I came back yesterday from the city's schools department. They will put out a tender for a wheeled security patrol robot for schoolyards and depots. It is a four-wheeled machine with an upright body, a camera head that turns and two arms posed by hand, so that children see a figure. We would deliver 120 a year.

It patrols at 1 m/s through an 8-hour shift, moving half the time and standing the rest, on 24 V. Eight hours later it must be full again, whether it charges unattended or from the caretaker's 2 A charger.

It stands 1,300 mm tall. The gates are 1,000 mm clear, the parking bays 1,400 mm long, and it has to turn round in a 4.5 m service road. Two people lift it into a van, so they ask for 45 kg.

The ground has ramps of 1 in 6, often wet, sills of 15 mm, and sunken paving that leaves one wheel 40 mm out of plane with the other three. There are open steps that it must not drive off. Children will lean on it: 100 N sideways at 900 mm height must not tip it.

If it touches anyone, it stops. It needs an emergency stop to ISO 13850 at hand height, reset by key. It sees all round, sees ahead in the dark, and turns its head 75 degrees to each side. It lives outdoors, in rain (IPX4) and in full sun with air at 40 °C.

The tender gives points for repair on site: school technicians change wheels, battery and head with hand tools.

We build special vehicles in small numbers. We can't lay up glass laminate, and two fitters do all the final assembly.

---

I start with mass, because drive, brakes and battery all depend on it. My tally of pieces and bought parts comes to about 52 kg, not the 45 asked for. That is an estimate until the first robot is weighed, but I size everything for it: 510 N, about half on each axle.

The ramp of 1 in 6 needs 510 × 0.164 = 84 N, plus some 12 N of rolling drag. On two driven wheels of 142 mm radius that is 96 × 0.142 / 2 = 6.8 N m each. I take two 24 V, 120 W gearmotors rated at 9 N m and 100 rpm, which gives 1.49 m/s. Their peak of 22 N m pushes with 2 × 22 / 0.142 = 310 N, and that becomes the load case for steering, axle and dock.

**Four wheels on sunken paving**

With four wheels on a rigid frame, a driven wheel can hang in the air. Sprung arms at each wheel would let a tall body sway. I let the whole rear axle rock on a lengthwise shaft instead, 5 degrees each way between rubber buffers. One front wheel 40 mm out of plane over a 564 mm track asks for 4.1 degrees. Two small coil springs curb the rocking.

For turning I weigh free castors in front. A 364 × 146 wheel with 50 mm of trail sweeps a circle of 486 mm, so a pair needs 972 mm, almost the whole gate. Smaller wheels lose at the sills. At 15 mm, a front wheel of 142 mm radius needs half its axle load as push, 128 N, which is all that the rear tyres grip on wet paving (friction 0.5). At 182 mm radius it needs 110 N. So the front wheels are large and steered, and the inner one locks at 26 degrees. With a wheelbase of 559 mm the outermost corner then sweeps a circle of about 3.9 m.

Each front tyre's middle lies 63 mm outside its kingpin. The peak push against one wheel turns the knuckle with 310 × 0.063 = 19.5 N m. Through a lever of 68 mm, which stands aslant so that only 63 count, and a crank of 59 mm the servo feels 18 N m straight ahead, which is all that it can give. Harder blows, or the same push in a tight turn, slip its clutch at 20 N m, and the knuckle lands on a lock screw.

A rear wheel's middle stands 123 mm outside its gearhead's face. I won't hang a bumping wheel on a gearbox that way, so a half-shaft runs in two 6003 bearings in its own housing, and the gearhead gives torque only. Solid polyurethane tyres leave nothing to puncture.

**Frame and tower**

Two laser-cut rails of 4 mm 5052 aluminium, 113 mm deep, carry everything. With three times the weight at mid-wheelbase, each sees 107 N m, and 85 N m at the mid bar, where a notch and a slot leave it weakest: about 28 MPa, against a yield of 65 for 5052 softened by welding. Most cross plates locate by tabs, so the frame largely jigs itself for TIG welding. Battery and tray hang low between the axles and come out downward.

The upper body stands on one 60 × 2 mm tube. A lean of 100 N at 900 mm bends it at its foot with 63 N m, or 12 MPa. The torso is rolled 1.2 mm sheet, held by its lid on four posts and by a welded spider at its lower edge. The head turns in two 6805 bearings, driven by a geared stepper through a 3:1 belt. The rubber lip that keeps rain out should drag with about 0.6 N m of the 3 available. The arms have no task, so friction washers hold them where a hand leaves them.

**Shells without laminate**

The body is doubly curved and over a metre long. Laminate is closed to us, and injection tools of that size don't suit 120 sets a year. I vacuum-form 2.5 mm ABS, with walls that stand upright at the skirt so that they leave the tool. The body parts into hood, tail hood and two flanks, which also gives access to electrics and wheels. A flank's outer screws are 1,061 mm apart. Warmed by 40 K, ABS outgrows aluminium by 1,061 × 40 × 0.000067 = 2.8 mm, or 1.4 mm at each end, and each screw's sleeve floats by 2 mm. In full sun the shaded frame lags behind: if it stays cool, the shell grows by 1,061 × 40 × 0.00009 = 3.8 mm, or 1.9 mm at each end. That leaves nothing for tolerance, so the float has to be reworked.

The other families follow the volume. The shells' mounting blocks and lamp pods are printed, shafts and housings turned, plates laser-cut, and rims sand-cast and machined. Motors, servo, bearings, sensors and electronics are bought, except for our own power board and face board.

**A bar that must not jam**

Laser scanners front and rear slow the robot to 0.15 m/s before anything is close. From there the front bumper has to finish the stop. The switches trip after 2.3 mm, the brakes take 60 ms or 9 mm, and the tyres 0.15² / (2 × 1.86) = 6 mm: 17 of a 29 mm stroke.

A knock at the bar's end acts 305 mm from the middle, on guides whose bushings stand 98 mm apart. Plain bushes at friction 0.2 would lock, since 2 × 0.2 × 305 / 98 = 1.2 is above 1. So two hardened stays run in ball bushings.

Floor sensors at both ends watch for steps. The front ones see the floor about 520 mm ahead of the wheels. A stop from 1 m/s takes 270 mm of braking and about 110 mm of reaction.

**Power and cables**

Standing takes 33.7 W and driving 24 W more, so half and half is 45.7 W. A 25.6 V, 16 Ah pack holds 410 Wh, and nine tenths of that lasts 8.1 hours. The dock gives 4 A, of which the waiting robot uses 1.3, so 14.4 Ah go back in 5.3 hours. The 2 A socket takes 7.2 hours with the key off.

Computer, controllers and board sit in a gasketed box on the top plate, with one sealed cable entry. All tower cables meet in one 26-pole plug under the mast. One cable rises through the hollow neck to a plug that passes its 16 mm bore, so the head comes off without cutting a cable.

**Assembly and service**

The fitters complete the bare chassis first. The hood, bumper and deck go on next, while mast, torso, arms and head are built as one tower on the bench. It drops through the deck with four studs in its foot, and four nuts and one plug secure it from below. Battery, tail hood and flanks come last. Three screws and a plug free a flank and so both wheels on that side. Whether two fitters manage 120 a year isn't shown: their hours have to be timed on the first robot.

**Against the hand-over note**

- Speed: met on the straight, 1.49 m/s.
- Shift: missed, except by a new pack on level ground, which lasts 8.1 hours on paper. There is no reserve for ramps or ageing: at four fifths of its charge the pack lasts 0.8 × 8.1 = 6.5 hours. A larger one must cover both, and the added brakes and cameras too: two cameras of 1 W alone leave 369 / 47.7 = 7.7 hours. Its size is to be worked out once the brakes are chosen, and the shift then tested.
- Recharge: met by calculation at the dock, 5.3 hours. The 2 A charger's 7.2 hours leave little for the current's taper as the pack fills, and each ampere-hour that ramps, added brakes and cameras draw takes half an hour more, so that is to be worked out with the larger pack, then tested.
- Size: met as drawn, 1,300 high, about 890 wide and 1,240 long over the bumper's caps, for bays of 1,400. A gate leaves (1,000 − 890) / 2 = 55 mm a side for the touch edges and for steering, so the width is to be tested with them.
- Turning: about 3.9 m, to be tested.
- Mass: missed, about 52 kg against 45. The changes here add more, so it must go into the van up a ramp. Will the buyer accept that?
- Ramp: climbing is met, with 6.8 of 9 N m, and wet grip of at least 0.25 × 510 × 0.986 = 126 N against 96. Nose downhill, only the rear wheels brake, and they hold about 10 degrees of wet paving. At 9.5 degrees that leaves almost nothing for stopping, so steep ramps are taken nose uphill both ways, backing down at 0.15 m/s. I count the descent as missed at patrol speed. The front wheels need brakes too: all four grip 0.5 × 510 × 0.986 = 251 N against 84. How they fit the steered hubs is to be worked out.
- Sills: to be tested. The front wheels need 110 N of the 128 N that the rear tyres grip in the wet, and the rear wheels may slip if they start from rest against a sill. It must then back off and take the sill rolling, at a speed still to be worked out.
- Sunken paving: met, 4.1 of 5 degrees.
- Steps: on the level a stop takes 380 of 520 mm. At 5 degrees downhill the tyres slow it by only 1.86 − 9.81 × sin 5° = 1.0 m/s², so it takes 500 + 110 = 610 mm: missed until the front wheels have brakes, then to be tested.
- Leaning: 90 N m against 510 × (0.282 − 0.4 × sin 5°) = 126 N m, with the centre of mass taken at 400 mm, so it should not tip. It does rock 5 degrees onto a buffer first, which is the price of the swinging axle. That lifts a front wheel 564 × sin 5° = 49 mm, enough to land on a foot, and I count that as missed. A brake must lock the axle at each stop, against up to 90 N m. Its place and make are to be worked out, and the leaning then tested.
- Stop on touch: met at the bumper by calculation, from 0.15 m/s, with 22 of the 29 mm used at 5 degrees downhill; missed at the front corners, sides and tail, which have no bumper. They need pressure-sensitive edges that yield 9 + 11 = 20 mm after tripping, at 5 degrees downhill, and still fit the gates; their profile and their fixing to the shells are to be worked out. Turns are held to 0.15 m/s, as no scanner watches the sides. Reversing is held to 0.15 m/s too, with a scanner watching.
- Emergency stop: latching, 920 mm up, with key reset. One button alone, behind the right arm, is awkward from the left, so a second stands behind the left arm. A lead inside the torso puts the two in series, as the tower's plug has no pole left. The yellow background that the standard asks for isn't in the model yet. Conformity to be tested.
- View: head turn is met, with 90 degrees each way, and a night camera looks ahead. The panoramic camera sees all round, but the crown hides the ground close to the robot from it, so I count the view at the sides as missed; how far the blind area reaches is to be tested. Each flank needs a camera, and the computer two more inputs. The leads are to be worked out, as neither the loom box nor the flanks' junctions have a socket free.
- Rain and heat: to be tested, once the flanks' screws have more float. Each charging line passes a MOSFET on the power board, as a diode that drops some 0.5 V would turn 4 × 0.5 = 2 W into heat in the closed box. Each MOSFET shuts when its own line brings no current, so that the dock's bare contacts stay dead, even while the 2 A charger is plugged in.
- Repair with hand tools: met for wheels, battery and head. The ball camera's cover has to be cut out of its silicone before the head comes off.

**Next**

The model below doesn't have the front brakes, the axle's brake, the touch edges, the flank cameras, the larger pack, the yellow behind the stop buttons or the flanks' wider float yet.

1. Work out and draw what ramp, sills, steps, leaning, touch, emergency stop and heat ask for, with more seals in the cable entry, whose 20 are all taken: the release waits for these.
2. View and shift follow, with the buyer's answer on loading: the release waits for these too.

design.py (build123d, millimetres) builds the pieces and their assembly, and ends with product, the parts list, where each made piece names the folder of its shop programs. Its other words: bodies: what moves as one, the first standing still; joins: how the copies of a body hold; joints: a tree, each at 0 in the pose drawn; stops: copies that meet at the end of a range; loops: pins that close a linkage; couples: gears, screws, belts and cables; followers: pushed along until they touch; rolls: how it runs on the floor; springs: their two ends; cables: drawn only; order: each copy with the way it comes from, and how far; show: about six seconds of the product at work; along: threaded on before the wire is fixed; yearly: how many are made in a year; spec: the ratings, loads, sizes and flows of such a product; drives: what moves each axis. Part 1 of 5:

FILE: design.py
"""Wheeled security patrol robot: rear drive on a swinging axle, steered front wheels, a head that pans, two arms set by hand.
The nose points to -x, the robot's left is -y, and the origin lies on the floor under the torso. Copy 1 of a pair is the left one."""
import math
from functools import cache

from build123d import *


SIDES = (-1, 1)
CLEAR = {3: 3.4, 4: 4.5, 5: 5.5, 6: 6.6, 8: 9, 10: 11}
PITCH = {3: 0.5, 4: 0.7, 5: 0.8, 6: 1, 8: 1.25, 10: 1.5, 12: 1.75, 16: 2}
CLINCH = {4: (5.4, 7.9), 5: (6.4, 8.7)}  # hole and body of a self-clinching nut
GLUE, SEAM, PAINT = 0.15, 0.2, 0.05  # bond line, gap at a trimmed edge, room for a coat
TAB, TAB_PLAY = 20, 0.25  # tabs that set the frame's plates for welding
SEAT = {28: 27.98, 35: 34.98, 37: 36.98}  # N7 bores for outer rings

# Body
SKIRT_Z, CREASE_Y, CROWN, BODY_WALL, SECTION_Z = 142, 287, 22, 2.5, 100
# Side profile from tail to nose, as shares of a section's half length and height; upright at the skirt so that it leaves the tool
PROFILE = [(1.005, 0), (0.998, 0.2), (0.968, 0.46), (0.854, 0.7), (0.574, 0.895), (0.2, 0.992), (0, 1),
           (-0.2, 0.979), (-0.563, 0.873), (-0.829, 0.709), (-0.957, 0.489), (-0.998, 0.2), (-1.005, 0)]
# Flank sections: y, nose, tail, top
FLANK = [(CREASE_Y, -584, 543, 492), (311, -575, 534, 481), (334, -564, 523, 466), (356, -549, 510, 446), (376, -531, 495, 420), (393, -510, 477, 389),
         (408, -486, 457, 350), (419, -457, 433, 304), (427, -424, 405, 250), (432, -386, 373, 186), (435, -352, 343, 125)]
FRONT_X, FRONT_R, REAR_X, REAR_R = -306, 182, 253, 142
FRONT_ARCH, REAR_ARCH = (FRONT_X, 180, 193), (REAR_X, 146, 156)  # centre x, centre z, radius of the skirt
ARCH_BAND, SKIRT_PROUD = 21, 10
DIFFUSER_WALL, CREST_BEAD, CHANNEL, ARCH_CORD = 1.4, 0.45, (16, 4, 3.2), 3  # the sealant at the skirt's crest; the LED cord's channel: width at foot and top, height
# The flanks part from the hood along the creases, and the tail hood along the deck's foot
PANEL_GAP, TAIL_SEAM, SEAM_R = 1, [(200, 257), (301, 162), (343, 0)], 6
TONGUE_ROOT, TONGUE_L, TONGUE_W, TONGUE_T, TONGUE_RELIEF = 28, 13, 20, 5, (0.6, 2)
TONGUE_Y = {"body": (-272, -130, 130, 272), "tail hood": (-55, 55)}
HATCH_L, HATCH_W, HATCH_R = 480, 340, 80  # opening under the deck
SLOT_H, FRONT_SLOT, TAIL_SLOT = 20, (232, 332), (221, 316)  # height above the floor, length
PROBE_D, PROBE_Y, PROBE_Z, CAMERA_D, LEAD_D = 22, 336, 229, 16, 6
HEADLAMP, TAIL_LAMP = (-549, 168, 367), (522, 210, 352)  # mouth of the pod
POD_D, POD_WALL, BEZEL_H, LENS_D = 66, 3, 11, 58
POD_FLOOR, POD_PILOT, PILOT_BORE = 4, 25, 18  # the pilot stands square to the shell, and the lead passes it aslant

# Deck and torso
DECK_PLAN = [(-538, 0), (-521, 50), (-477, 100), (-419, 146), (-275, 213), (-120, 265), (40, 286), (165, 275), (262, 212), (322, 108), (340, 0)]
DECK_Z, DECK_DRAFT, DECK_WALL, DECK_EDGE, NOSE_BEND = 450, 10, 2.5, 5, 30
DECK_CORD, REBATE, REBATE_R = 8, 10.5, 7  # the edge light, and the step that it lies in
DECK_LINE, NOSE_SLOPE = [(-433, 495), (0, 533), (360, 531)], 35
NOSE_CAMERA_Z, TAIL_CAMERA_Z = 370, 494
TORSO_R, FOOT_DRAFT, FLARE = 220, 2.6, 30
WAIST_Z, WAIST_H, WAIST_R, WAIST_T, LEDGE_T = 698, 23, 211, 2, 3
TORSO_Z, TORSO_TOP, TORSO_T, LID_Z, SPUN_T = WAIST_Z + WAIST_H, 982, 1.2, 987, 1.5
CHEST_Z, CHEST_H, CHEST_W, CHEST_RIM, DISC_D, DISC_Z = 857, 188, 106, 6, 80, 896
WINDOW_T, NIGHT_D, NIGHT_L, NIGHT_LENS = 3, 64, 46, 30
DECK_BLOCK, BLOCK_TOP, PEG_X, PEG_Y, PEG_HOLE = (-40, 80), 505, (-25, 65), 253, 14.5
RING_Z, SPIDER_R, SPIDER_T = TORSO_Z + 16, 196, 3
# Stop button, key switch and charging socket stand behind the right arm, and a second stop button behind the left, in holes of 22.3 to 22.7 (IEC 60947-5-1)
PANEL_ANGLE, STOP_Z, KEY_Z, INLET_ANGLE, INLET_Z, PANEL_HOLE, SEAT_D, SEAT_PLATE, SEAT_PROUD = 56, 920, 820, 50, 630, 22.5, 44, 3, 0.5

# Arms
SHOULDER_Z, NECK_D, NECK_Y, PIVOT_D = 895, 64, 228, 12
ARM_Y, ARM_TILT, ARM_LEAN, ARM_WALL, ARM_SKIN = 253, 11, 2.4, 2.5, 1.6
ARM_CENTRE, ARM_L, ARM_W, ARM_OUT, ARM_IN = (-7, -84), 171, 68, 28, 25  # half axes
ARM_FLAT_Y, ARM_STEP, ARM_STEP_SKEW, ARM_STEP_DRAFT, HUB_L = 262, 97, 22, 28, 12
CAP_D, CAP_H, CAP_HOLE, CAP_SEAL = 96, 11, 72, (69, 2, 2)  # O-ring: bore, cord, depth under the flat
STOP_R, STOP_D, STOP_FIT, ARM_RANGE, BOSS_L, DOUBLER_T, DOUBLER_H, DOUBLER_ARC = 22, 8, 7.98, (-30, 80), 16, 3, 120, 32
STOP_L, STOP_SLOT_DEPTH, ARM_DRAIN = 26, 8.5, (6, 3)  # the drain's width and height

# Head
PAN_Z, BAND_Z, DOME_Z, DOME_R, DOME_C, DOME_WALL = 993, 1012, 1032, 224, 1020, 2.2
CROWN_Z, CROWN_TOP, GRID_R, GRID_RIBS = 1182, 1238, (56, 120), 16
VISOR_Z, VISOR_W, VISOR_H, VISOR_R, VISOR_RIM, SCOOP_R, SCOOP_DEPTH = 1111, 266, 98, DOME_R + 0.5, 4, 72, 18
VISOR_WALL = 2
NECK_SEAL_R, NECK_SEAL, NECK_LIP = 140, (12, 1), (2.5, 2)  # the base's inside radius, width and thickness; the lip's level width at root and tip
EYE = [(38, 1111), (110, 1126), (68, 1085)]  # inner corner, outer corner, lower lid
HEAD_CAMERA_Z, BALL_Z, BALL_D, COVER_D, COVER_WALL = 1045, 1248, 74, 104, 1.6
CLEAT_R, FACE_X, FACE_HOLES, FACE_FOOT_Y, GASKET_T, BALL_BASE_T = 190, -125, (60, 20), 45, 0.8, 1.5
BALL_SCREW_R, BALL_ANGLES, BALL_SOCKET, BALL_HOLE, COLUMN_CAP_T = 44, (0, 95, 180, 265), (-19, 19), 16, 6  # the uneven angles let the ball camera go on one way only

# Wheels: rim radius, width, y of the outer face
FRONT_RIM, REAR_RIM = (155, 146, 355), (115, 88, 372)  # the front tyres clear the skirts at full lock
RIM_LIP, RIM_WALL, RIM_LEDGE, WEB, PAD, SPOKES, WINDOW_DRAFT, WINDOW_BEVEL = 5, 3, 10, (6, 15), (8, 22), 5, 8, 3
SPIGOT_D, HUB_D, HUB_T, WHEEL_PCD, WHEEL_SCREWS = 45, 88, 10, 70, 5
TREAD, TYRE_STRETCH = 3.5, 2.8  # the bores are 2 to 2.5 % under the rims; a rear tyre grips with over 60 N m

# Bumper
BUMPER_D, BUMPER_Z, BUMPER_X, BUMPER_MID_X, BUMPER_HALF, BUMPER_KINKS, BUMPER_BEND = 22, 182, -650, -625, 305, (48, 135), 44
BUMPER_WALL, BUMPER_TRAVEL, STAY_Y, STAY_D, STAY_TAIL, STAY_NOSE, STAY_HOLE, STAY_SOCKET = 2, 29, 36, 16, 12, 26, 16.5, (-4, 25)  # a socket's ends, from the tube's middle
FRONT_BUSH, REAR_BUSH, SPRING_WASHER = (24, STAY_D, 30), (19, STAY_TAIL, 28), (20, 13, 2)  # outside, bore, length; linear ball bushings to ISO 10285 series 1
CAM_D, CAM_LAND, CAM_LIFT, CAM_ANGLE, CAM_L, CAM_COLLAR, TOMMY_D, TOMMY_END = 20, 38, 2, 30, 56, (24, 3), 5, 6
BUMPER_SLOT = (BUMPER_Z, 230)  # behind the tube, whose crank gives way through it
SLOTS = [(FRONT_SLOT, SLOT_H, -1), (TAIL_SLOT, SLOT_H, 1), (BUMPER_SLOT, BUMPER_D + 3, -1)]  # with their height, and the end of the body that they lie in

# Frame of 5052 plate
RAIL_Y, PLATE_T, RAIL_Z, BEAM_Z, RAIL_TOP, TOP_T = 100, 4, 147, 217, 260, 3
NOSE_X, TAIL_X, BAR, MID_BAR_X, SWITCH_X, SWITCH_PLATE_Z = -561, 520, 20, 30, -390, 203
TOP_X, TOP_TABS, BULKHEAD_TAB_Z, BRACE_Z, BRACE_FOOT, TAIL_TOP = -175, (-130, 0), 235, 244, (290, 345), 205
INSIDE_W, TOP_Z = 2 * (RAIL_Y - PLATE_T), RAIL_TOP + TOP_T
END_BARS, HOOD_MOUNT_Y, CORNER_MOUNT_Y, SIDE_MOUNT_Y = [(NOSE_X + BAR / 2, -1), (TAIL_X - BAR / 2, 1)], 168, 300, 386  # the shells' screws
END_MOUNT, END_MOUNT_SLANT = (20, 28, 31.8), 5.8  # diameters at the pad and at the shell, length
FRONT_MOUNT, REAR_MOUNT, SIDE_MOUNT = (23, 21.9, 20.3, 180), (23, 22, 20.6, 220), (43.9, 43.3, 42.4)  # reach of the bonded face at foot, middle and top, and its radius in plan
MOUNT_H, PAD_T, SLEEVE_D = 36, 3, 10
PILLAR_FOOT, PILLAR_NECK, PILLAR_TOP, PILLAR_SCREW, PILLAR_HOLE = (274, 302), (278, 296, 428), 484, (262, 472), 10
HOOK_FACE, HOOK_W, HOOK_T, HOOK_Z, HOOK_DEPTH, HOOK_TILT = [(294, 486.5), (306, 480.6), (318, 473.7)], 36, 6, 462, 14, 1.3  # the bonded face, as y and z
MOUNT_HOLE, BAR_END = SLEEVE_D + 4, 14  # each sleeve floats 2 every way, for the shell's tolerance and its growth in the sun
PANEL_X, PANEL_Z, DOCK, DOCK_Z, DOCK_SCREWS = 488, 180, (100, 40, 26), 164, (38, 12)
GUIDE_L, GUIDE_W, GUIDE_H, GUIDE_SCREW_Y, SCANNER_X, SCANNER_SCREW_Y = 128, 102, 28, 17, -526, 15
FLOOR_SENSOR, FLOOR_SENSOR_Y, FLOOR_SCREW_Y = (44, 25, 16), 125, 14  # width, height, depth
BATTERY, BATTERY_X, TRAY_T, TRAY_SCREWS, STRAP_T, FOAM_T = (167, 181, 77), -93, 2, (-170, -10), 1.5, 3
TRAY_Z, TRAY_SCREW_Z, STRAP_SCREW = RAIL_Z - 2, 162, 97
COVER_X, COVER_ROOM, COVER_R, COVER_T, COVER_DRAFT, COVER_FLANGE, COVER_GAP = 277, (300, 200, 103), 20, 2, 4, 25, 2
COVER_SIZE, COVER_Z = (COVER_ROOM[0] + 2 * COVER_FLANGE, COVER_ROOM[1] + 2 * COVER_FLANGE), TOP_Z + COVER_GAP
COVER_SCREWS = [(x, s * 118) for x in (-120, 0, 120) for s in SIDES] + [(s * 168, y) for s in SIDES for y in (-55, 55)]
VENT_HOLE, VENT_D, VENT_T = 10, 22, 0.3  # a membrane in the cover's top, under the deck, lets the box breathe
ENTRY_X, ENTRY, ENTRY_CUT, ENTRY_SCREWS, ENTRY_PITCH = 159, (58, 147, 17), (36, 112), (16, 65), (12, 16)  # the cut-out of a 24-pole industrial connector

# Steering
KINGPIN_Y, KINGPIN_D, BEAM_T, KNUCKLE_H, KNUCKLE_W, KNUCKLE_REACH = 219, 12, 6, 64, 38, 44
LEVER_Z, LEVER_T, LEVER_ANGLE, TIE_R, DRAG_R, CRANK_R = 205, 5, 22, 100, 68, 59
WHEEL_LOCK, LOCK, LOCK_REACH, WEB_TAB_Y, SHIM_T = 26, (-24.5, 25), 32, 148, 0.5  # the inner wheel's lock, and the crank's angles there
LEVER_SCREWS, LEVER_STEP, SERVO_SCREWS, HORN_PCD, BALL_W, ROD_END_L = [(-10, 34), (10, 34)], 22.8, 52, 22, 12, 36
STUB_SEAT, BEARING_SPAN = 26, 40

# Rear axle
AXLE_W, AXLE_T, AXLE_H, END_Y, END_T, GEARHEAD_PCD = 82, 3, 40, 205, 6, 70
HOUSING_Y, HOUSING_L, MOTOR_L, MOTOR_LEAD_Y = END_Y + END_T, 114, 175, 38
MOTOR_SOCKET_X, MOTOR_SOCKET_Z, MOTOR_SOCKET, MOTOR_SOCKET_SCREWS, MOTOR_MOUTH, MOTOR_PLUG = 394, 212, (22, 44), [(0, -16), (0, 16)], (10, 20), (16, 19, 40)
SWING, SWING_PCD, SWING_HOUSING_L, SWING_PILOT, SWING_RING_L, SPRING_Y, SEAT_T, SEAT_HOLE, BUFFER_H = 5, 55, 10, 41, 4, 65, 3, 10, 10
SWING_D, SWING_BALL, SWING_INNER, SWING_OUTER = 20, 29, 16, 12  # spherical plain bearing GE 20, ISO 12240-1: bore, sphere and the rings' widths
SWING_BALL_X = AXLE_W / 2 + SWING_HOUSING_L - SWING_OUTER / 2
SWING_HALF = SWING_BALL_X + SWING_INNER / 2 + SWING_RING_L
BULKHEAD_X = (REAR_X - SWING_HALF - PLATE_T, REAR_X + SWING_HALF)
AXLE_TOP = REAR_R + AXLE_H
BUFFER_Y, BUFFER_TIP = RAIL_Y - PLATE_T / 2, 16.8
STRIKER_Z = REAR_R + (AXLE_H + BUFFER_H) * math.cos(math.radians(SWING)) + (BUFFER_Y + BUFFER_TIP / 2) * math.sin(math.radians(SWING))
ARCH_Z = STRIKER_Z + PLATE_T

# Mast and neck
MAST_D, MAST_SCREWS, FOOT_T, MAST_TOP, NECK_PLATE_T, MAST_PORT_Z, SOCKET_X = 60, 160, 8, 924, 6, 780, 10
SOCKET_FLANGE, SOCKET_FLANGE_T, SOCKET_PITCH, SOCKET_HOLE, MAST_DRAIN = 31, 2, 24.6, 22.4, (-17, 10)  # the square flange of a size 16 circular connector
MAST_WALL, MAST_GROOVE, SPACER_L = 2, (2.5, 1), 6  # the groove that centres each end of the mast: width, depth
NECK_Z, NECK_PCD, NECK_FLANGE, NECK_L, POST_R, SPINDLE_PCD = MAST_TOP + NECK_PLATE_T, 84, 5, 50, 88, 48
PULLEY_Z, PULLEY_H, PULLEYS, BELT_PITCH, PAN_MOTOR_X, BELT_SET = NECK_Z + NECK_FLANGE + SPACER_L, 24, (60, 20), 3, 80, 1.5
PAN_MOTOR_SCREWS, ACCESS_D = 31, 50  # the NEMA 17 square, and the hole in the lid above it
PAN_STOP_R, PAN_DOG_ANGLE, PAN_STOP_ANGLE = 102, 45, 99  # a screw's head under the neck ring runs between two on the lid
FLOOR_Z, COLUMN_X, COLUMN_D, COLUMN_BORE, COLUMN_HUB, NECK_BORE, FACE_PORT_Z = PAN_Z + SPUN_T, 28, 20, 14, 30, 16, 1050
CROWN_LAMP, CROWN_LAMP_Z, NECK_PLUG = (120, 104, 2), 1160, (12, 15, 45)  # the LED ring's outside, bore and height; a plug's thread, diameter and length
NIGHT_X, NIGHT_SCREW_Y, BRACKET_T = -160, 16, 2

# Electrics: centre, size, where its two screws lie from the centre, and its sockets by name
COMPUTER = ((356, 48), (90, 90, 45), (53, 0), {name: (-35, 14 * k - 35) for k, name in enumerate(("aerial", "safety", "speaker", "board", "deck cameras", "tower cameras"))})
FUSE = ((78, 0), (24, 52, 22), (0, 34), {"in": (0, -17), "main": (0, 0), "key": (0, 17)})  # hangs under the top plate
CONTROLLER = ((370, -48), (70, 80, 32), (43, 0), {name: (-27, 11 * k - 33) for k, name in enumerate(("torque off", "left motor", "right motor", "plus", "minus", "ground", "drive"))})
CONTACTOR = ((298, -48), (32, 40, 34), (0, 28), {"in": (-8, -12), "out": (-8, 12), "coil": (8, 0)})
SAFETY = ((236, -57), (72, 45, 40), (0, 30), {name: (26 * (k // 3 - 1), 14 * (k % 3 - 1)) for k, name in enumerate(
    ("right bumper", "rear scanner", "stop", "left bumper", "board", "front scanner", "torque off", "computer", "coil"))})
SPEAKER = ((-140, 0), (64, 64, 34), (0, 42), {"lead": (25, -25)})
UNITS = [COMPUTER, CONTROLLER, CONTACTOR, SAFETY, SPEAKER]
HEAD_JUNCTION = ((0, 0), (70, 36, 18), (43, 0), {"ball": (-26, 9), "camera": (-26, -9), "face": (26, -9), "crown": (26, 9)})  # on the back of the face bracket
FLANK_JUNCTION, FLANK_JUNCTION_AT = (56, 24, 14), (-10, 260)
LOOM_X, LOOM_BOX, LOOM_PAD, AERIAL_X, EAR_T, SOCKET_H, PORT_D = -290, (84, 120, 22), 3, 380, 3, 4, 22
BOARD, BOARD_SIZE, BOARD_HOLES, BOARD_T, STANDOFF_L = (236, 38), (110, 80), (50, 35), 1.6, 12
BOARD_PLUGS = {"supply": (36, -31), "drive": (17, -31), "servo": (-2, -31), "pan": (-19, -31), "computer": (-36, -31),
               "loom": (-35, 31), "face": (-21, 31), "safety": (-5, 31), "dock": (13, 31), "socket": (26, 31), "charge": (38, 31)}
# Leads that pass the entry frame: diameter, column and row of the seal, and the heights at which each runs in the box and under it
ENTRY_LEADS = {"plus": (4, -1, 0, 319, 211), "minus": (4, 1, 0, 321, 246), "charge": (4, -1, 3, 308, 246), "dock": (4, 1, 1, 311, 230), "socket": (4, 1, 3, 311, 222),
               "key": (3, 0, 1, 307, 244), "stop": (3, -1, -1, 320, 242), "servo": (4, 0, -1, 301, 246), "pan": (4, 0, -2, 303, 240), "loom": (4, 0, 2, 299, 230),
               "face": (3, 0, 0, 306, 246), "speaker": (3, 1, -3, 346, 235), "left motor": (6, 1, -2, 332, 222), "right motor": (6, 1, 2, 332, 222), "left bumper": (3, 0, -3, 322, 226),
               "right bumper": (3, -1, -3, 320, 239), "front scanner": (3, -1, 1, 327, 246), "rear scanner": (3, -1, -2, 322, 212), "tower cameras": (6, 0, 3, 337, 244), "deck cameras": (4, -1, 2, 329, 231)}
BOX_LEADS = {"contactor": 321, "coil": 324, "torque off": 323, "ground": 316, "drive": 320, "safety": 339, "computer": 331, "scanners": 327, "aerial": 348}  # heights of those that stay in the box


# ---------------------------------------------------------------- Sketches and places that many pieces share

UP, DOWN, AFT, FORE = (0, 0, 1), (0, 0, -1), (1, 0, 0), (-1, 0, 0)
BASE = (Align.CENTER, Align.CENTER, Align.MIN)
HANG = (Align.CENTER, Align.CENTER, Align.MAX)


def polar(r, angle):
    return r * math.cos(math.radians(angle)), r * math.sin(math.radians(angle))


def circle_of(d, count, start=0):
    return [polar(d / 2, start + 360 * k / count) for k in range(count)]


def corners(a, b):
    return [(i * a, j * b) for i in SIDES for j in SIDES]


def ears(unit):
    (x, y), _, (dx, dy), _ = unit
    return [(x + s * dx, y + s * dy) for s in SIDES]


def at(point, way=UP, x=None):
    """The place at a point whose z axis runs along way."""
    way = Vector(way).normalized()
    x = Vector(x or (AFT if abs(way.X) < 0.7 else (0, 1, 0)))
    return Location(Plane(point, x - way * x.dot(way), way))


def turned(*points, edge=0.5):
    """Half section through corners (diameter, z), listed anticlockwise; square outside corners get a lead-in chamfer."""
    spots, outline = [Vector(d / 2, z) for d, z in points], []
    for a, b, c in zip(spots[-1:] + spots, spots, spots[1:] + spots[:1]):
        u, v = (b - a).normalized(), (c - b).normalized()
        broken = edge and b.X > 0 and u.cross(v).Z > 0.99 and min((b - a).length, (c - b).length) > 2.5 * edge
        outline += [b - u * edge, b + v * edge] if broken else [b]
    return Plane.XZ * Face(Wire.make_polygon(outline))


def bent(points, t, r):
    """Section of a sheet of thickness t that lies left of the line through points, bent at inside radius r."""
    line = [Vector(p) for p in points]
    ways = [(b - a).normalized() for a, b in zip(line, line[1:])]
    pairs = list(zip(ways[:1] + ways, ways + ways[-1:]))
    far = [p + Vector(-u.Y - v.Y, u.X + v.X) * (t / (1 + u.dot(v))) for p, (u, v) in zip(line, pairs)]
    face = Face(Wire.make_polygon(line + far[::-1]))
    for near, other, (u, v) in list(zip(line, far, pairs))[1:-1]:
        for point, outside in ((near, u.cross(v).Z > 0), (other, u.cross(v).Z < 0)):
            face = face.fillet_2d(r + t * outside, [face.vertices().sort_by_distance(point)[0]])
    return face


def holes(spots, d):
    """Round holes in the sketch at hand."""
    with Locations(*spots):
        Circle(d / 2, mode=Mode.SUBTRACT)


def slots(spots, length, width):
    """Slots for tabs in the sketch at hand."""
    with Locations(*spots):
        Rectangle(length + TAB_PLAY, width + TAB_PLAY, mode=Mode.SUBTRACT)


def bore(place, d, depth):
    """A hole that runs from a place against its z axis."""
    with Locations(place):
        Cylinder(d / 2, depth, align=HANG, mode=Mode.SUBTRACT)


def tapped(place, d, depth):
    """A blind metric thread, drilled three pitches deeper."""
    core, floor = round(d - PITCH[d] + 0.01, 1), depth + 3 * PITCH[d]
    section = turned((0, -floor - 0.3 * core), (core, -floor), (core, -depth), (d, -depth), (d, 0), (0, 0), edge=0)
    add(Solid.revolve(section, 360, Axis.Z).moved(place), mode=Mode.SUBTRACT)


def groove(d, z, width, outside=60):
    add(Solid.revolve(turned((d, z), (outside, z), (outside, z + width), (d, z + width), edge=0), 360, Axis.Z), mode=Mode.SUBTRACT)


def ring(outside, inside, height, z=0, edge=0):
    return Solid.revolve(turned((inside, z), (outside, z), (outside, z + height), (inside, z + height), edge=edge), 360, Axis.Z)


def pierce(solid, point, way):
    """Where a ray leaves a solid for the last time, as a place whose z axis points out of it."""
    spot, normal = max(solid.find_intersection_points(Axis(point, way)), key=lambda hit: hit[0].dot(Vector(way)))
    return at(spot, normal if normal.dot(Vector(way)) > 0 else -normal)


def flipped(place):
    """The same place on the robot's other side."""
    (x, y, z), (i, j, k) = place.position, place.z_axis.direction
    return at((x, -y, z), (i, -j, k))


# ---------------------------------------------------------------- Body and deck

def body_section(y, nose, tail, top):
    run = [0]
    for (a, b), (c, d) in zip(PROFILE, PROFILE[1:]):
        run.append(run[-1] + math.hypot(1.4 * (c - a), d - b))
    line = Edge.make_spline([Vector((nose + tail) / 2 + u * (tail - nose) / 2, y, SECTION_Z + w * (top - SECTION_Z)) for u, w in PROFILE], parameters=run)
    return Wire([line, Edge.make_line(line @ 1, line @ 0)])


@cache
def hood(wall=0):
    """The middle of the body, from crease to crease, crowned at nose and tail; with wall, the room inside."""
    _, nose, tail, top = FLANK[0]
    stations = [(k * CREASE_Y / 2, CROWN * (1 - k * k / 4)) for k in range(-2, 3)]
    return Solid.make_loft([body_section(y, nose - bulge + wall, tail + bulge - wall, top - wall) for y, bulge in stations])


@cache
def flank(wall=0):
    sections = []
    for k, (y, nose, tail, top) in enumerate(FLANK):
        dy, *steps = (b - a for a, b in zip(FLANK[max(k - 1, 0)], FLANK[min(k + 1, len(FLANK) - 1)]))
        fore, aft, above = (dy / math.hypot(dy, step) if k else 1 for step in steps)
        sections.append(body_section(y - wall * math.sqrt(1 - above ** 2), nose + wall * fore, tail - wall * aft, top - wall * above))
    return Solid.make_loft(sections)


def arch_point(x, z, r, k):
    """Station k of 0 to 28 round an arch, on the flank: a half circle whose legs flare by 4 degrees and run on below the skirt."""
    c, s = polar(1, 4 + 172 * (min(max(k, 2), 26) - 2) / 24)
    leg = (z + r * s - 128) / abs(c) * max(2 - k, k - 26, 0) / 2
    return pierce(flank(), (x + r * c + math.copysign(leg * s, c), 0, z + r * s - leg * abs(c)), (0, 1, 0)).position


@cache
def ramp(arch):
    """The slope from flank to skirt round an arch: foot, crest and normal at each station."""
    x, z, r = arch
    feet = [arch_point(x, z, r + ARCH_BAND, k) for k in range(29)]
    crests = [arch_point(x, z, r, k) + Vector(0, SKIRT_PROUD, 0) for k in range(29)]
    ways = [crests[min(k + 1, 28)] - crests[max(k - 1, 0)] for k in range(29)]
    return [(foot, crest, way.cross(foot - crest).normalized()) for foot, crest, way in zip(feet, crests, ways)]


def skirt(arch, wall):
    stations = [(f + (f - c) * 0.3 - n * wall, c + (c - f) * 0.3 - n * wall) for f, c, n in ramp(arch)]
    above = Solid.make_loft([Wire.make_polygon([f, c, Vector(c.X, 480, c.Z), Vector(f.X, 480, f.Z)]) for f, c in stations])
    rim = Edge.make_spline([Vector(p.X, 330, p.Z) for p in (f + (c - f) * 0.05 for f, c in stations)])
    disc = Solid.extrude(Face(Wire([rim, Edge.make_line(rim @ 1, rim @ 0)])), (0, 130, 0))
    return (flank(wall).moved(Pos(0, SKIRT_PROUD, 0)) & disc).split(Plane.XY.offset(SKIRT_Z - 6)) - above


@cache
def flank_form(wall=0):
    """The right flank with its two skirts, which run on below the edge; with wall, the room inside."""
    with BuildPart() as p:
        add([flank(wall), skirt(FRONT_ARCH, wall), skirt(REAR_ARCH, wall)])
    return p.part


@cache
def probe_places():
    right = [pierce(flank(), (0, PROBE_Y, PROBE_Z), way) for way in (FORE, AFT)]
    return [place if s > 0 else flipped(place) for place in right for s in SIDES]


@cache
def arch_lead_places():
    right = [at((f + c) / 2, n) for f, c, n in (ramp(FRONT_ARCH)[3], ramp(REAR_ARCH)[25])]
    return [place if s > 0 else flipped(place) for place in right for s in SIDES]


def pod_pilot(lamp, side):
    return pierce(hood(), (0, side * lamp[1], lamp[2]), FORE if lamp[0] < 0 else AFT)


@cache
def body_holes():
    """Place and diameter of each drilled hole in the two hoods: the pods' pilots, then the deck's pegs."""
    lamps = [(pod_pilot(lamp, s), POD_PILOT) for lamp in (HEADLAMP, TAIL_LAMP) for s in SIDES]
    pegs = [(at(pierce(hood(), (x, s * PEG_Y, 400), UP).position), PEG_HOLE) for s in SIDES for x in PEG_X]
    return lamps + pegs


def flank_holes(side):
    return [(place, d) for places, d in ((probe_places(), PROBE_D), (arch_lead_places(), LEAD_D)) for place in places if side * place.position.Y > 0]


@cache
def body_plan(grow=0):
    """All that lies ahead of the tail hood, seen from above."""
    (x, y), (x1, y1), tip = TAIL_SEAM
    with BuildSketch() as plan:
        with BuildLine():
            middle = ThreePointArc((x1, -y1), tip, (x1, y1))
            for s, end in ((-1, 0), (1, 1)):
                TangentArc(middle @ end, (x, s * y), tangent=(middle % end) * s)
            Polyline((x, y), (x, 320), (-650, 320), (-650, -320), (x, -320), (x, -y))
        make_face()
        fillet([plan.vertices().sort_by_distance((x, s * y))[0] for s in SIDES], SEAM_R)
    return plan.wire().offset_2d(grow, kind=Kind.INTERSECTION) if grow else plan.wire()


def hood_panel(end):
    """The hood's skin ahead of the tail seam (end -1) or behind it (1), with its slots and holes."""
    with BuildPart() as p:
        add(hood())
        with Locations((0, 0, SKIRT_Z)):
            Box(1300, 2 * CREASE_Y - PANEL_GAP, 400, align=BASE, mode=Mode.INTERSECT)
        add(hood(BODY_WALL), mode=Mode.SUBTRACT)
        add(Solid.extrude(Face(body_plan(PANEL_GAP * (end > 0))), (0, 0, 600)), mode=Mode.SUBTRACT if end > 0 else Mode.INTERSECT)
        for (z, length), height, _ in (slot for slot in SLOTS if slot[2] == end):
            with BuildSketch(Plane.YZ.offset(end * 500)):
                with Locations((0, z)):
                    SlotOverall(length, height)
            extrude(amount=end * 130, mode=Mode.SUBTRACT)
        add([Solid.make_cylinder(d / 2, 30, Plane(place).offset(-17)) for place, d in body_holes()], mode=Mode.SUBTRACT)
    return p.part


@cache
def make_body():
    """The hood from the nose to the deck's tail, in vacuum-formed ABS; such shells are often glass laminate, which this shop can't lay up"""
    with BuildPart() as p:
        add(hood_panel(-1))
        with BuildSketch(Plane.XY.offset(400)):
            RectangleRounded(HATCH_L, HATCH_W, HATCH_R)
        extrude(amount=120, mode=Mode.SUBTRACT)
    return p.part


def make_tail_hood():
    """The lid over the electrics; two screws free it, and it draws off its tongues toward the tail."""
    return hood_panel(1)


def flank_panel(side):
    """The cover over one side's wheels; three screws free it, and it lifts off its pillar."""
    with BuildPart() as p:
        add(flank_form())
        split(bisect_by=Plane.XY.offset(SKIRT_Z))
        split(bisect_by=Plane.ZX.offset(CREASE_Y + PANEL_GAP / 2))
        add(flank_form(BODY_WALL), mode=Mode.SUBTRACT)
        add([Solid.make_cylinder(d / 2, 30, Plane(place).offset(-17)) for place, d in flank_holes(1)], mode=Mode.SUBTRACT)
        if side < 0:
            mirror(about=Plane.XZ, mode=Mode.REPLACE)
    return p.part


def make_left_flank():
    return flank_panel(-1)


def make_right_flank():
    return flank_panel(1)


def make_hood_tongue():
    """Bonded under one edge of the tail seam, it reaches under the other along +x: four carry the tail hood, and two hold it down"""
    near, far = TONGUE_RELIEF
    with BuildPart() as p:
        with BuildSketch(Plane.XZ):
            Polygon((-TONGUE_ROOT, -TONGUE_T), (TONGUE_L, -TONGUE_T), (TONGUE_L, -far), (0, -near), (-1, 0), (-TONGUE_ROOT, 0), align=None)
        extrude(amount=TONGUE_W / 2, both=True)
    return p.part


@cache
def tongue_places():
    seam, places = Solid.extrude(Face(body_plan(PANEL_GAP / 2)), UP), []
    for way, owner in ((1, "body"), (-1, "tail hood")):
        for y in TONGUE_Y[owner]:
            edge = pierce(seam, (0, y, 0.5), AFT)
            reach = edge.z_axis.direction * way
            root = pierce(hood(BODY_WALL), edge.position - reach * (TONGUE_ROOT / 2), UP)
            places.append(at(root.position, root.z_axis.direction, tuple(reach)) * Pos(TONGUE_ROOT / 2, 0, -GLUE))
    return places


def slot_screen(slot, height, end):
    """Dark film stuck behind a scanner's slot."""
    z, length = slot
    with BuildPart() as p:
        with BuildSketch(Plane.YZ.offset(end * 500)):
            with Locations((0, z)):
                SlotOverall(length + 16, height + 16)
        extrude(amount=end * 130)
        add(hood(BODY_WALL + GLUE), mode=Mode.INTERSECT)
        add(hood(BODY_WALL + 1), mode=Mode.SUBTRACT)
    return p.part


def diffuser_sections(arch):
    """Underside and top of a diffuser at each station, from the ramp's foot to its crest, where it rolls over; its edges are trimmed along y."""
    (foot, top, height), out = CHANNEL, Vector(0, 1, 0)
    mitre, sections = DIFFUSER_WALL * math.tan(math.atan2(height - GLUE, (foot - top) / 2) / 2), []
    for f, c, _ in ramp(arch):
        u, half = (c - f).normalized(), (c - f).length / 2
        v = (out - u * u.Y).normalized()
        line = [(-half, GLUE), (-foot / 2, GLUE), (-top / 2, height), (top / 2, height), (foot / 2, CREST_BEAD), (half, CREST_BEAD)]
        under = [(f + c) / 2 + u * a + v * b for a, b in line]
        roof = [p + v * DIFFUSER_WALL + u * math.copysign(mitre, a) for p, (a, _) in zip(under[1:-1], line[1:-1])]
        lip = [under[-1] + way.normalized() * DIFFUSER_WALL for way in (v, v + out, out)]
        sections.append((under, [under[0] + out * (DIFFUSER_WALL / v.Y), *roof, *lip]))
    return sections


def arch_light(arch, side):
    """Opal diffuser, bonded on the ramp by its two feet; the LED cord lies in the channel between them, whose ends are sealed."""
    with BuildPart() as p:
        add(Solid.make_loft([Wire.make_polygon(under + over[::-1]) for under, over in diffuser_sections(arch)]))
        split(bisect_by=Plane.XY.offset(SKIRT_Z))
        if side < 0:
            mirror(about=Plane.XZ, mode=Mode.REPLACE)
    return p.part


def light_cord(d, points, back):
    """A length of round LED cord, which bends every way; its seam faces back."""
    path = Edge.make_spline(points)
    with BuildPart() as p:
        add(Solid.make_loft([Wire.make_circle(d / 2, Plane(at(point, path.tangent_at(point), back))) for point in points]))
    return p.part


def arch_cord(arch, side):
    """It runs along the middle of the ramp"""
    line = [(f + c) / 2 + n * (ARCH_CORD / 2 + PAINT) for f, c, n in ramp(arch)]
    return light_cord(ARCH_CORD, [Vector(p.X, side * p.Y, p.Z) for p in line if p.Z > SKIRT_Z + 5], (0, -side, 0))


def make_left_front_arch_light():
    return arch_light(FRONT_ARCH, -1)


def make_right_front_arch_light():
    return arch_light(FRONT_ARCH, 1)


def make_left_rear_arch_light():
    return arch_light(REAR_ARCH, -1)


def make_right_rear_arch_light():
    return arch_light(REAR_ARCH, 1)


def deck_outline(z, wall):
    line = Edge.make_spline([Vector(x, y, z) for x, y in DECK_PLAN + [(x, -y) for x, y in DECK_PLAN[-2:0:-1]]], periodic=True)
    out = (DECK_Z - z) * math.tan(math.radians(DECK_DRAFT)) - wall / math.cos(math.radians(DECK_DRAFT))
    spots = [(line @ (k / 64), line % (k / 64)) for k in range(64)]
    return Wire([Edge.make_spline([p + Vector(-t.Y, t.X, 0) * out for p, t in spots], periodic=True, parameters=list(range(65)))])


@cache
def deck_side(wall=0):
    return Solid.make_loft([deck_outline(z, wall) for z in (300, 545)], ruled=True)


@cache
def deck_roof(wall=0):
    """All that lies under the deck's crowned top and the flat facet of its nose."""
    x, z = DECK_LINE[0][0] + 0.36 * wall, DECK_LINE[0][1] - 0.96 * wall
    with BuildPart() as p:
        with BuildSketch(Plane.XZ):
            with BuildLine():
                top = ThreePointArc((x, z), *[(a, b - wall) for a, b in DECK_LINE[1:]])
                Polyline(top @ 1, (400, 520 - wall), (400, 280), (x - (z - 280) / math.tan(math.radians(NOSE_SLOPE)), 280), top @ 0)
            make_face()
        extrude(amount=CREASE_Y + 30, both=True)
        fillet(p.edges().filter_by(Axis.Y).sort_by_distance((x, 0, z))[0], NOSE_BEND - wall)
    return p.part


def deck_rim(block):
    """The edges between a block's wall and its roof."""
    return [e for e in block.edges().filter_by(Axis.Y, reverse=True) if min((e @ t).Z for t in (0, 0.5, 1)) > 380]


@cache
def deck_block(wall=0):
    """A wide low block and a narrow high one, which leave the rebate for the edge light between them."""
    with BuildPart() as p:
        for inset, drop in ((0, REBATE), (REBATE, 0)):
            block = (deck_side(wall + inset) & deck_roof(wall + drop)).solid()
            add(block.fillet(DECK_EDGE - wall, deck_rim(block)))
        fillet(p.edges(Select.NEW), REBATE_R + wall)
    return p.part


@cache
def deck_form(wall=0):
    """The deck with the flared foot of the torso, which runs on above the waist."""
    radius = lambda z: TORSO_R - wall + (WAIST_Z - z) * math.tan(math.radians(FOOT_DRAFT))
    with BuildPart() as p:
        add(deck_block(wall))
        with Locations((0, 0, 500)):
            Cone(radius(500), radius(710), 210, align=BASE)
        fillet([e for e in p.edges() if all(abs(math.hypot((e @ t).X, (e @ t).Y) - radius(525)) < 2 and (e @ t).Z < 600 for t in (0, 0.3, 0.6))], FLARE + wall)
    return p.part


@cache
def deck_holes():
    cameras = [(pierce(deck_side(), (0, 0, z), way), CAMERA_D) for z, way in ((NOSE_CAMERA_Z, FORE), (TAIL_CAMERA_Z, AFT))]
    return cameras + [(pierce(deck_block(), deck_cord_line()[1], (1, 0, 1.2)), LEAD_D - 2), (pierce(deck_form(), (0, 0, INLET_Z), (*polar(1, INLET_ANGLE), 0)), PANEL_HOLE)]


def make_deck():
    with BuildPart() as p:
        add(deck_form())
        Box(1300, 2 * CREASE_Y - PANEL_GAP, WAIST_Z, align=BASE, mode=Mode.INTERSECT)
        add(hood(), mode=Mode.SUBTRACT)
        add(deck_form(DECK_WALL), mode=Mode.SUBTRACT)
        for place, d in deck_holes():
            bore(place * Pos(0, 0, 3), d, 9)
    return p.part


@cache
def deck_cord_line():
    """Points on the edge light's axis, from the tail round to the tail."""
    inset = REBATE - REBATE_R + (REBATE_R - DECK_CORD / 2 - PAINT) * math.sin(math.radians(45 + DECK_DRAFT / 2))
    half = (deck_side(inset) & deck_roof(inset)).solid().split(Plane.ZX.offset(PANEL_GAP))
    line = Wire([e for e in deck_rim(half) if (e @ 0.5).Y > 2 * PANEL_GAP])
    *points, nose = line.positions([k / 110 for k in range(111)])[::1 if (line @ 0).X > 0 else -1]
    return [*points, Vector(nose.X, 0, nose.Z), *[Vector(p.X, -p.Y, p.Z) for p in points[::-1]]]


def make_deck_light():
    """Bedded in clear polyurethane in the deck's rebate."""
    return light_cord(DECK_CORD, deck_cord_line(), DOWN)


def deck_locator(side):
    """Pegged and bonded on the hood; the deck's wall is lowered over it and bonded to it"""
    with BuildPart() as p:
        with Locations((DECK_BLOCK[0], PEG_Y - 9, BLOCK_TOP)):
            Box(DECK_BLOCK[1] - DECK_BLOCK[0], 36, 40, align=(Align.MIN, Align.MIN, Align.MAX))
        add(deck_side(DECK_WALL + GLUE), mode=Mode.INTERSECT)
        add(hood(-GLUE), mode=Mode.SUBTRACT)
        for place, d in body_holes():
            if d == PEG_HOLE and place.position.Y > 0:
                add(Solid.revolve(turned((0, -6), (d - 0.4, -6), (d - 0.4, 4), (0, 4), edge=1), 360, Axis.Z).moved(place))
        if side < 0:
            mirror(about=Plane.XZ, mode=Mode.REPLACE)
    return p.part


def make_left_deck_block():
    return deck_locator(-1)


def make_right_deck_block():
    return deck_locator(1)


def body_mount(foot, middle, top, crown=None):
    """Block bonded inside a flank, +x toward the shell, with a brass insert from below"""
    with BuildPart() as p:
        with BuildSketch(Plane.XZ):
            Polygon((-11, 0), (foot, 0), (middle, MOUNT_H / 2), (top, MOUNT_H), (top - 7, MOUNT_H), (6, 20), (-11, 20), align=None)
        extrude(amount=16, both=True)
        if crown:
            with BuildSketch(Plane.XZ):
                Polygon((foot - crown, 0), (foot, 0), (middle, MOUNT_H / 2), (top, MOUNT_H), (foot - crown, MOUNT_H), align=None)
            revolve(axis=Axis((foot - crown, 0, 0), UP), mode=Mode.INTERSECT)
        bore(at((0, 0, 0), DOWN), 7, 16)
    return p.part


def make_front_corner_mount():
    return body_mount(*FRONT_MOUNT)


def make_rear_corner_mount():
    return body_mount(*REAR_MOUNT)


def make_end_mount():
    """Post bonded inside the hood's nose or tail, with a brass insert that faces the end bar"""
    foot, head, length = END_MOUNT
    with BuildPart() as p:
        revolve(turned((0, 0), (foot, 0), (foot, length - 14), (head, length - 6), (head, length + 3), (0, length + 3)), Axis.Z)
        split(bisect_by=Plane(Pos(0, 0, length) * Rot(0, END_MOUNT_SLANT, 0)), keep=Keep.BOTTOM)
        bore(at((0, 0, 0), DOWN), 7, 16)
    return p.part


def pillar_place(side):
    return at((MID_BAR_X + PLATE_T / 2, side * PILLAR_SCREW[0], PILLAR_SCREW[1]), AFT)


def make_hood_block():
    """Bonded under the hood and screwed to a pillar; z = 0 is the face with the brass insert, and its y is up"""
    with BuildPart() as p:
        with Locations((0, -9)):
            Box(24, 32, 24, align=(Align.CENTER, Align.MIN, Align.MIN))
        add(hood(BODY_WALL + GLUE).moved(pillar_place(1).inverse()), mode=Mode.INTERSECT)
        bore(at((0, 0, 0), DOWN), 7, 16)
    return p.part


def make_flank_hook():
    """Bonded under a flank's top edge, +x outward; its blade drops into the pillar's fork, whose mouth is z = 0, and may slide along the robot"""
    face, half = [(y - HOOK_FACE[1][0], z - HOOK_Z) for y, z in HOOK_FACE], HOOK_T / 2
    with BuildPart() as p:
        with BuildSketch(Plane.XZ):
            blade = [(half - 1, -HOOK_DEPTH), (half, 3 - HOOK_DEPTH), (half, 4)]
            Polygon(*face[::-1], (face[0][0], 8), *[(-x, z) for x, z in blade[::-1]], *blade, (face[2][0], 8), align=None)
        extrude(amount=HOOK_W / 2, both=True)
    return p.part


def make_side_mount():
    return body_mount(*SIDE_MOUNT)


@cache
def mount_places():
    """The faces that bear on the rubber pads, with z into the block: four of the hoods, four at the flanks' corners, two at their middles."""
    places = []
    for x, end in END_BARS:
        wall = pierce(hood(BODY_WALL), (x, HOOD_MOUNT_Y, RAIL_Z + BAR / 2), (end, 0, 0)).z_axis.direction
        places += [at((x + end * (BAR / 2 + PAD_T), s * HOOD_MOUNT_Y, RAIL_Z + BAR / 2), (end, 0, 0), (0, s * wall.Y, wall.Z)) for s in SIDES]
    for x, y, way in [(x, CORNER_MOUNT_Y, (end, 0.4, 0)) for x, end in END_BARS] + [(MID_BAR_X, SIDE_MOUNT_Y, (0, 1, 0))]:
        wall = pierce(flank(BODY_WALL), (x, y, RAIL_Z + BAR + PAD_T + MOUNT_H / 2), way).z_axis.direction
        places += [at((x, s * y, RAIL_Z + BAR + PAD_T), x=(wall.X, s * wall.Y, 0)) for s in SIDES]
    return places


def lamp_place(lamp, side):
    return at((lamp[0], side * lamp[1], lamp[2]), FORE if lamp[0] < 0 else AFT)


def lamp_pod(lamp, side):
    """A tube whose far end is cut to the hood; its mouth lies at z = 0. Its floor is bonded on the shell, and a hollow pilot sets it there"""
    shell = hood(0.04).moved(lamp_place(lamp, side).inverse())  # bedded on the sanded shell
    pilot = lamp_place(lamp, side).inverse() * pod_pilot(lamp, side)
    with BuildPart() as p:
        Cylinder(POD_D / 2, 120, align=HANG)
        add(Solid.make_cylinder(POD_D / 2 - POD_WALL, 130, Plane.XY.offset(-125)) - shell.moved(Pos(0, 0, POD_FLOOR)), mode=Mode.SUBTRACT)
        bore(Location(), POD_D - 2 * POD_WALL, 2.5)
        add(shell, mode=Mode.SUBTRACT)
        add(ring(POD_PILOT - 0.4, LEAD_D, 5, -3).moved(pilot))
        bore(pilot * Pos(0, 0, 5), PILOT_BORE, 10)
    return p.part


def make_left_headlamp_pod():
    return lamp_pod(HEADLAMP, -1)


def make_right_headlamp_pod():
    return lamp_pod(HEADLAMP, 1)


def make_left_tail_lamp_pod():
    return lamp_pod(TAIL_LAMP, -1)


def make_right_tail_lamp_pod():
    return lamp_pod(TAIL_LAMP, 1)


def make_lamp_bezel():
    """Cup that holds the lens and cools the LED module."""
    spigot = POD_D - 2 * POD_WALL - 0.4
    with BuildPart() as p:
        revolve(turned((8, -2), (spigot, -2), (spigot, 0), (POD_D + 2, 0), (POD_D + 2, BEZEL_H - 3), (POD_D - 3, BEZEL_H), (LENS_D + 0.2, BEZEL_H),
                       (LENS_D + 0.2, BEZEL_H - 3), (LENS_D - 6, BEZEL_H - 3), (LENS_D - 6, 1), (8, 1)), Axis.Z)
    return p.part


def make_lamp_lens():
    with BuildPart() as p:
        with BuildSketch(Plane.XZ):
            with BuildLine():
                Polyline((0, 9), (0, 0), (LENS_D / 2, 0), (LENS_D / 2, 3.5))
                TangentArc((0, 9), (LENS_D / 2, 3.5), tangent=(1, 0))
            make_face()
        revolve(axis=Axis.Z)
    return p.part


# ---------------------------------------------------------------- Torso and arms

def make_waist_ledge():
    """Ring bonded into the mouth of the deck"""
    with BuildPart() as p:
        with BuildSketch():
            Circle(TORSO_R - DECK_WALL - GLUE)
            Circle(WAIST_R - 21, mode=Mode.SUBTRACT)
        extrude(amount=LEDGE_T)
    return p.part


def make_waist_ring():
    """Opal acrylic strip, bent hot; it reaches up into the torso."""
    with BuildPart() as p:
        add(ring(2 * WAIST_R, 2 * (WAIST_R - WAIST_T), WAIST_H + 10))
    return p.part


def on_torso(z):
    """The face of a switch's seat."""
    return at((*polar(TORSO_R + SEAT_PROUD, PANEL_ANGLE), z), (*polar(1, PANEL_ANGLE), 0))


def make_torso():
    """Rolled aluminium sheet, welded at the back; z = 0 is its lower edge."""
    with BuildPart() as p:
        add(ring(2 * TORSO_R, 2 * (TORSO_R - TORSO_T), TORSO_TOP - TORSO_Z))
        for s in SIDES:
            bore(at((0, s * (TORSO_R + 1), SHOULDER_Z - TORSO_Z), (0, s, 0)), NECK_D + 0.2, 10)
        bore(at((-TORSO_R - 1, 0, DISC_Z - TORSO_Z), FORE), NIGHT_D, 10)
        for place in (on_torso(STOP_Z - TORSO_Z), on_torso(KEY_Z - TORSO_Z), flipped(on_torso(STOP_Z - TORSO_Z))):
            bore(place, SEAT_D + 0.2, 10)
    return p.part


def make_switch_seat():
    """Welded into the torso: a flat for a switch's gasket"""
    with BuildPart() as p:
        with BuildSketch():
            Circle(SEAT_D / 2)
            holes([(0, 0)], PANEL_HOLE)
        extrude(amount=SEAT_PLATE)
    return p.part


SPIDER_SCREWS = circle_of(2 * SPIDER_R, 4, 45)


def make_torso_ring():
    """Keeps the torso's lower edge round, and its four lugs are screwed to the spider; it lies clear above the waist ring"""
    with BuildPart() as p:
        with BuildSketch():
            Circle(TORSO_R - TORSO_T - 0.1)
            Circle(WAIST_R - 2, mode=Mode.SUBTRACT)
            with PolarLocations(SPIDER_R + 4, 4, 45):
                RectangleRounded(28, 30, 4)
            holes(SPIDER_SCREWS, CLINCH[5][0])
        extrude(amount=SPUN_T)
    return p.part


DOUBLER_R = TORSO_R - TORSO_T - 0.1

def make_shoulder_doubler():
    """Rolled plate, welded inside the torso round each neck; it spreads what a hand does to the arm"""
    with BuildPart() as p:
        with BuildSketch(Plane.XZ):
            with Locations((DOUBLER_R, 0)):
                Rectangle(DOUBLER_T, DOUBLER_H, align=(Align.MAX, Align.MIN))
        revolve(axis=Axis.Z, revolution_arc=DOUBLER_ARC)
        bore(Rot(0, 0, DOUBLER_ARC / 2) * at((TORSO_R, 0, DOUBLER_H / 2), AFT), NECK_D + 0.4, 10)
    return p.part


LID_R, SPUN_R = TORSO_R - TORSO_T - 0.1, 3
LID_LINE = [(36, 0), (LID_R - 9, 0), (LID_R, LID_Z - TORSO_TOP), (LID_R, LID_Z - TORSO_TOP + 14)]
NECK_LINE = [(NECK_BORE / 2, 0), (DOME_R - 17, 0), (DOME_R - 0.3, BAND_Z - PAN_Z), (DOME_R - 0.3, DOME_Z - PAN_Z)]
PAN_DOG, PAN_STOPS = polar(PAN_STOP_R, PAN_DOG_ANGLE), [polar(PAN_STOP_R, PAN_DOG_ANGLE + s * PAN_STOP_ANGLE) for s in SIDES]
LID_STOPS = [(x, -y) for x, y in PAN_STOPS]  # the lid is drawn upside down


def make_torso_lid():
    """Spun aluminium, drawn upside down; it carries the torso on the mast, and the belt is set through its side hole."""
    with BuildPart() as p:
        revolve(Plane.XZ * bent(LID_LINE, SPUN_T, SPUN_R), Axis.Z)
        bore(Pos(PAN_MOTOR_X, 0, SPUN_T), ACCESS_D, SPUN_T)
        with Locations(*circle_of(2 * POST_R, 4, 45), *LID_STOPS):
            Hole(CLEAR[5] / 2)
    return p.part


def chest_piece(outline, near, far):
    """What lies within an outline, seen from ahead, between two distances from the torso's skin; x = 0 is the torso's axis."""
    return Solid.extrude(Plane.YZ.offset(-180) * outline.face(), (-60, 0, 0)) & ring(2 * (TORSO_R + far), 2 * (TORSO_R + near), 240, -120).rotate(Axis.Z, 90)


def make_chest_bezel():
    with BuildSketch() as outline:
        SlotOverall(CHEST_H, CHEST_W, rotation=90)
        SlotOverall(CHEST_H - 2 * CHEST_RIM, CHEST_W - 2 * CHEST_RIM, rotation=90, mode=Mode.SUBTRACT)
    with BuildPart() as p:
        add(chest_piece(outline.sketch, GLUE, 5))
    return p.part


def make_chest_plate():
    with BuildSketch() as outline:
        SlotOverall(CHEST_H - 2 * CHEST_RIM - 0.5, CHEST_W - 2 * CHEST_RIM - 0.5, rotation=90)
        holes([(0, DISC_Z - CHEST_Z)], DISC_D + 0.5)
    with BuildPart() as p:
        add(chest_piece(outline.sketch, GLUE, 3.5))
    return p.part


def make_chest_window():
    """Black cast acrylic that lets infrared through, cut as a disc and bent hot."""
    spread_out = math.tan(DISC_D / 2 / (TORSO_R + GLUE + WINDOW_T / 2))
    with BuildPart() as p:
        for x in (TORSO_R - 10, TORSO_R + 10):
            with BuildSketch(Plane.YZ.offset(-x)):
                Ellipse(x * spread_out, DISC_D / 2)
        loft()
        add(ring(2 * (TORSO_R + GLUE + WINDOW_T), 2 * (TORSO_R + GLUE), 2 * DISC_D, -DISC_D), mode=Mode.INTERSECT)
    return p.part


def make_shoulder_neck():
    """Welded into the torso; the arm turns on its hollow stud. z = 0 is its outer face."""
    with BuildPart() as p:
        revolve(turned((6, -BOSS_L), (NECK_D, -BOSS_L), (NECK_D, 0), (PIVOT_D, 0), (PIVOT_D, 34), (PIVOT_D - 2, 35), (6, 35)), Axis.Z)
        bore(Pos(STOP_R, 0, 0), STOP_FIT, BOSS_L)
    return p.part


def arm_half(thick, wall, side, tip=2):
    """Half an ellipsoid, with the shoulder at the origin and the tip toward -y."""
    with BuildPart() as p:
        with BuildSketch():
            Ellipse(ARM_W - wall, ARM_L - tip * wall)
            split(bisect_by=Plane.YZ)
        revolve(axis=Axis((0, 0, 0), (0, -side, 0)), revolution_arc=180)
    squeeze = Matrix([[1, 0, 0, ARM_CENTRE[0]], [0, 1, 0, ARM_CENTRE[1]], [0, 0, (thick - wall) / (ARM_W - wall), 0], [0, 0, 0, 1]])
    return p.part.transform_geometry(squeeze)


def on_pivot(y):
    """The place on the shoulder's axis, y from the robot's middle, in the frame of the left arm."""
    return Rot(-ARM_LEAN, 0, 0) * Pos(0, 0, y - ARM_Y)


def arm_scoop(wall):
    """What the flat round the shoulder cap takes off the arm; its step has draft"""
    step = ARM_STEP + wall * math.tan(math.radians(45 - ARM_STEP_DRAFT / 2))
    with BuildPart() as p:
        with BuildSketch(Plane(on_pivot(ARM_FLAT_Y - PAINT - wall) * Rot(0, 0, ARM_STEP_SKEW) * Location(Plane.YZ))):
            Polygon((-step, 0), (160, 0), (160, 60), (-step - 60 * math.tan(math.radians(ARM_STEP_DRAFT)), 60), align=None)
            fillet(vertices().sort_by_distance((-step, 0))[0], 10 + wall)
        extrude(amount=130, both=True)
    return p.part


def arm_form(side, wall=0):
    with BuildPart() as p:
        add(arm_half(ARM_OUT, wall, 1, tip=1.05))
        add(arm_scoop(wall), mode=Mode.SUBTRACT)
        if side > 0:
            mirror(about=Plane.YZ, mode=Mode.REPLACE)
    return p.part


def arm_shell(side):
    """The arm's outer half, vacuum-formed and bonded on its back."""
    with BuildPart() as p:
        add(arm_form(side))
        add(arm_form(side, ARM_SKIN), mode=Mode.SUBTRACT)
        Box(4 * ARM_W, 4 * ARM_L, 2 * GLUE, mode=Mode.SUBTRACT)
        bore(on_pivot(ARM_FLAT_Y + 1), CAP_HOLE, 6)
    return p.part


def arm_back(side):
    """The arm's inner half, with its ribbed hub. The stop pin's slot is blind, so that rain stays out, and a notch at the tip drains what condenses."""
    hub, length = on_pivot(NECK_Y + 2.5 + PAINT), HUB_L - PAINT
    slack = math.degrees(0.3 / STOP_R)
    with BuildPart() as p:
        add(arm_half(ARM_IN, 0, -1))
        add(arm_half(ARM_IN, ARM_WALL, -1), mode=Mode.SUBTRACT)
        add(Solid.make_cylinder(NECK_D / 2 + 6, 8, Plane(hub).offset(-5)) & arm_half(ARM_IN, ARM_WALL / 2, -1))  # floor under the recess for the neck
        with BuildSketch(mode=Mode.PRIVATE) as ribs:
            with Locations(*[(s * 20, -60) for s in SIDES]):
                Rectangle(3, 220)
            with Locations((0, 0), (0, -90)):
                Rectangle(3 * ARM_W, 3)
        add(Solid.extrude(ribs.sketch.face(), (0, 0, -ARM_IN)) & arm_half(ARM_IN, ARM_WALL / 2, -1))
        add(Solid.make_cylinder(NECK_D / 2 - 1, ARM_IN + 5, Plane(hub)).split(Plane.XY, Keep.BOTTOM))
        bore(hub * Pos(0, 0, length + 20), NECK_D - 9, 20)
        bore(hub, NECK_D + 4, 10)
        bore(hub * Pos(0, 0, HUB_L), PIVOT_D + 0.4, HUB_L)
        with BuildSketch(Plane(hub)):
            SlotArc(Edge.make_circle(STOP_R, start_angle=ARM_TILT + ARM_RANGE[0] + slack, end_angle=ARM_TILT + ARM_RANGE[1] - slack), STOP_D + 0.6)
        extrude(amount=STOP_SLOT_DEPTH, mode=Mode.SUBTRACT)
        with Locations((ARM_CENTRE[0], ARM_CENTRE[1] - ARM_L)):
            Box(ARM_DRAIN[0], 20, ARM_DRAIN[1], align=HANG, mode=Mode.SUBTRACT)
        if side > 0:
            mirror(about=Plane.YZ, mode=Mode.REPLACE)
    return p.part


def make_left_arm():
    return arm_shell(-1)


def make_right_arm():
    return arm_shell(1)


def make_left_arm_back():
    return arm_back(-1)


def make_right_arm_back():
    return arm_back(1)


def make_shoulder_ring():
    """Acrylic light guide round the cap; its O-ring 69 x 2 snaps in behind the arm's skin."""
    with BuildPart() as p:
        revolve(turned((62, -5), (CAP_HOLE - 0.4, -5), (CAP_HOLE - 0.4, 0), (CAP_D, 0), (CAP_D, 3), (CAP_D - 7, CAP_H), (CAP_D - 10.6, CAP_H),
                       (CAP_D - 10.6, CAP_H - 2), (62, CAP_H - 2)), Axis.Z)
        groove(CAP_SEAL[0], -CAP_SEAL[2] - 1, 2.5, CAP_D)
    return p.part


def make_shoulder_cap():
    with BuildPart() as p:
        with BuildSketch():
            Circle((CAP_D - 11) / 2)
        extrude(amount=2)
    return p.part


# ---------------------------------------------------------------- Head; the dome's pieces have their origin at its centre

FACE_SCREWS = [(FACE_X + 18, s * FACE_FOOT_Y) for s in SIDES]
CLEAT_Z, BALL_SCREWS = FLOOR_Z + PLATE_T, [polar(BALL_SCREW_R, angle) for angle in BALL_ANGLES]
HEAD_CAMERA = at((-math.sqrt(DOME_R ** 2 - (HEAD_CAMERA_Z - DOME_C) ** 2), 0, HEAD_CAMERA_Z - DOME_C), (-DOME_R, 0, HEAD_CAMERA_Z - DOME_C))
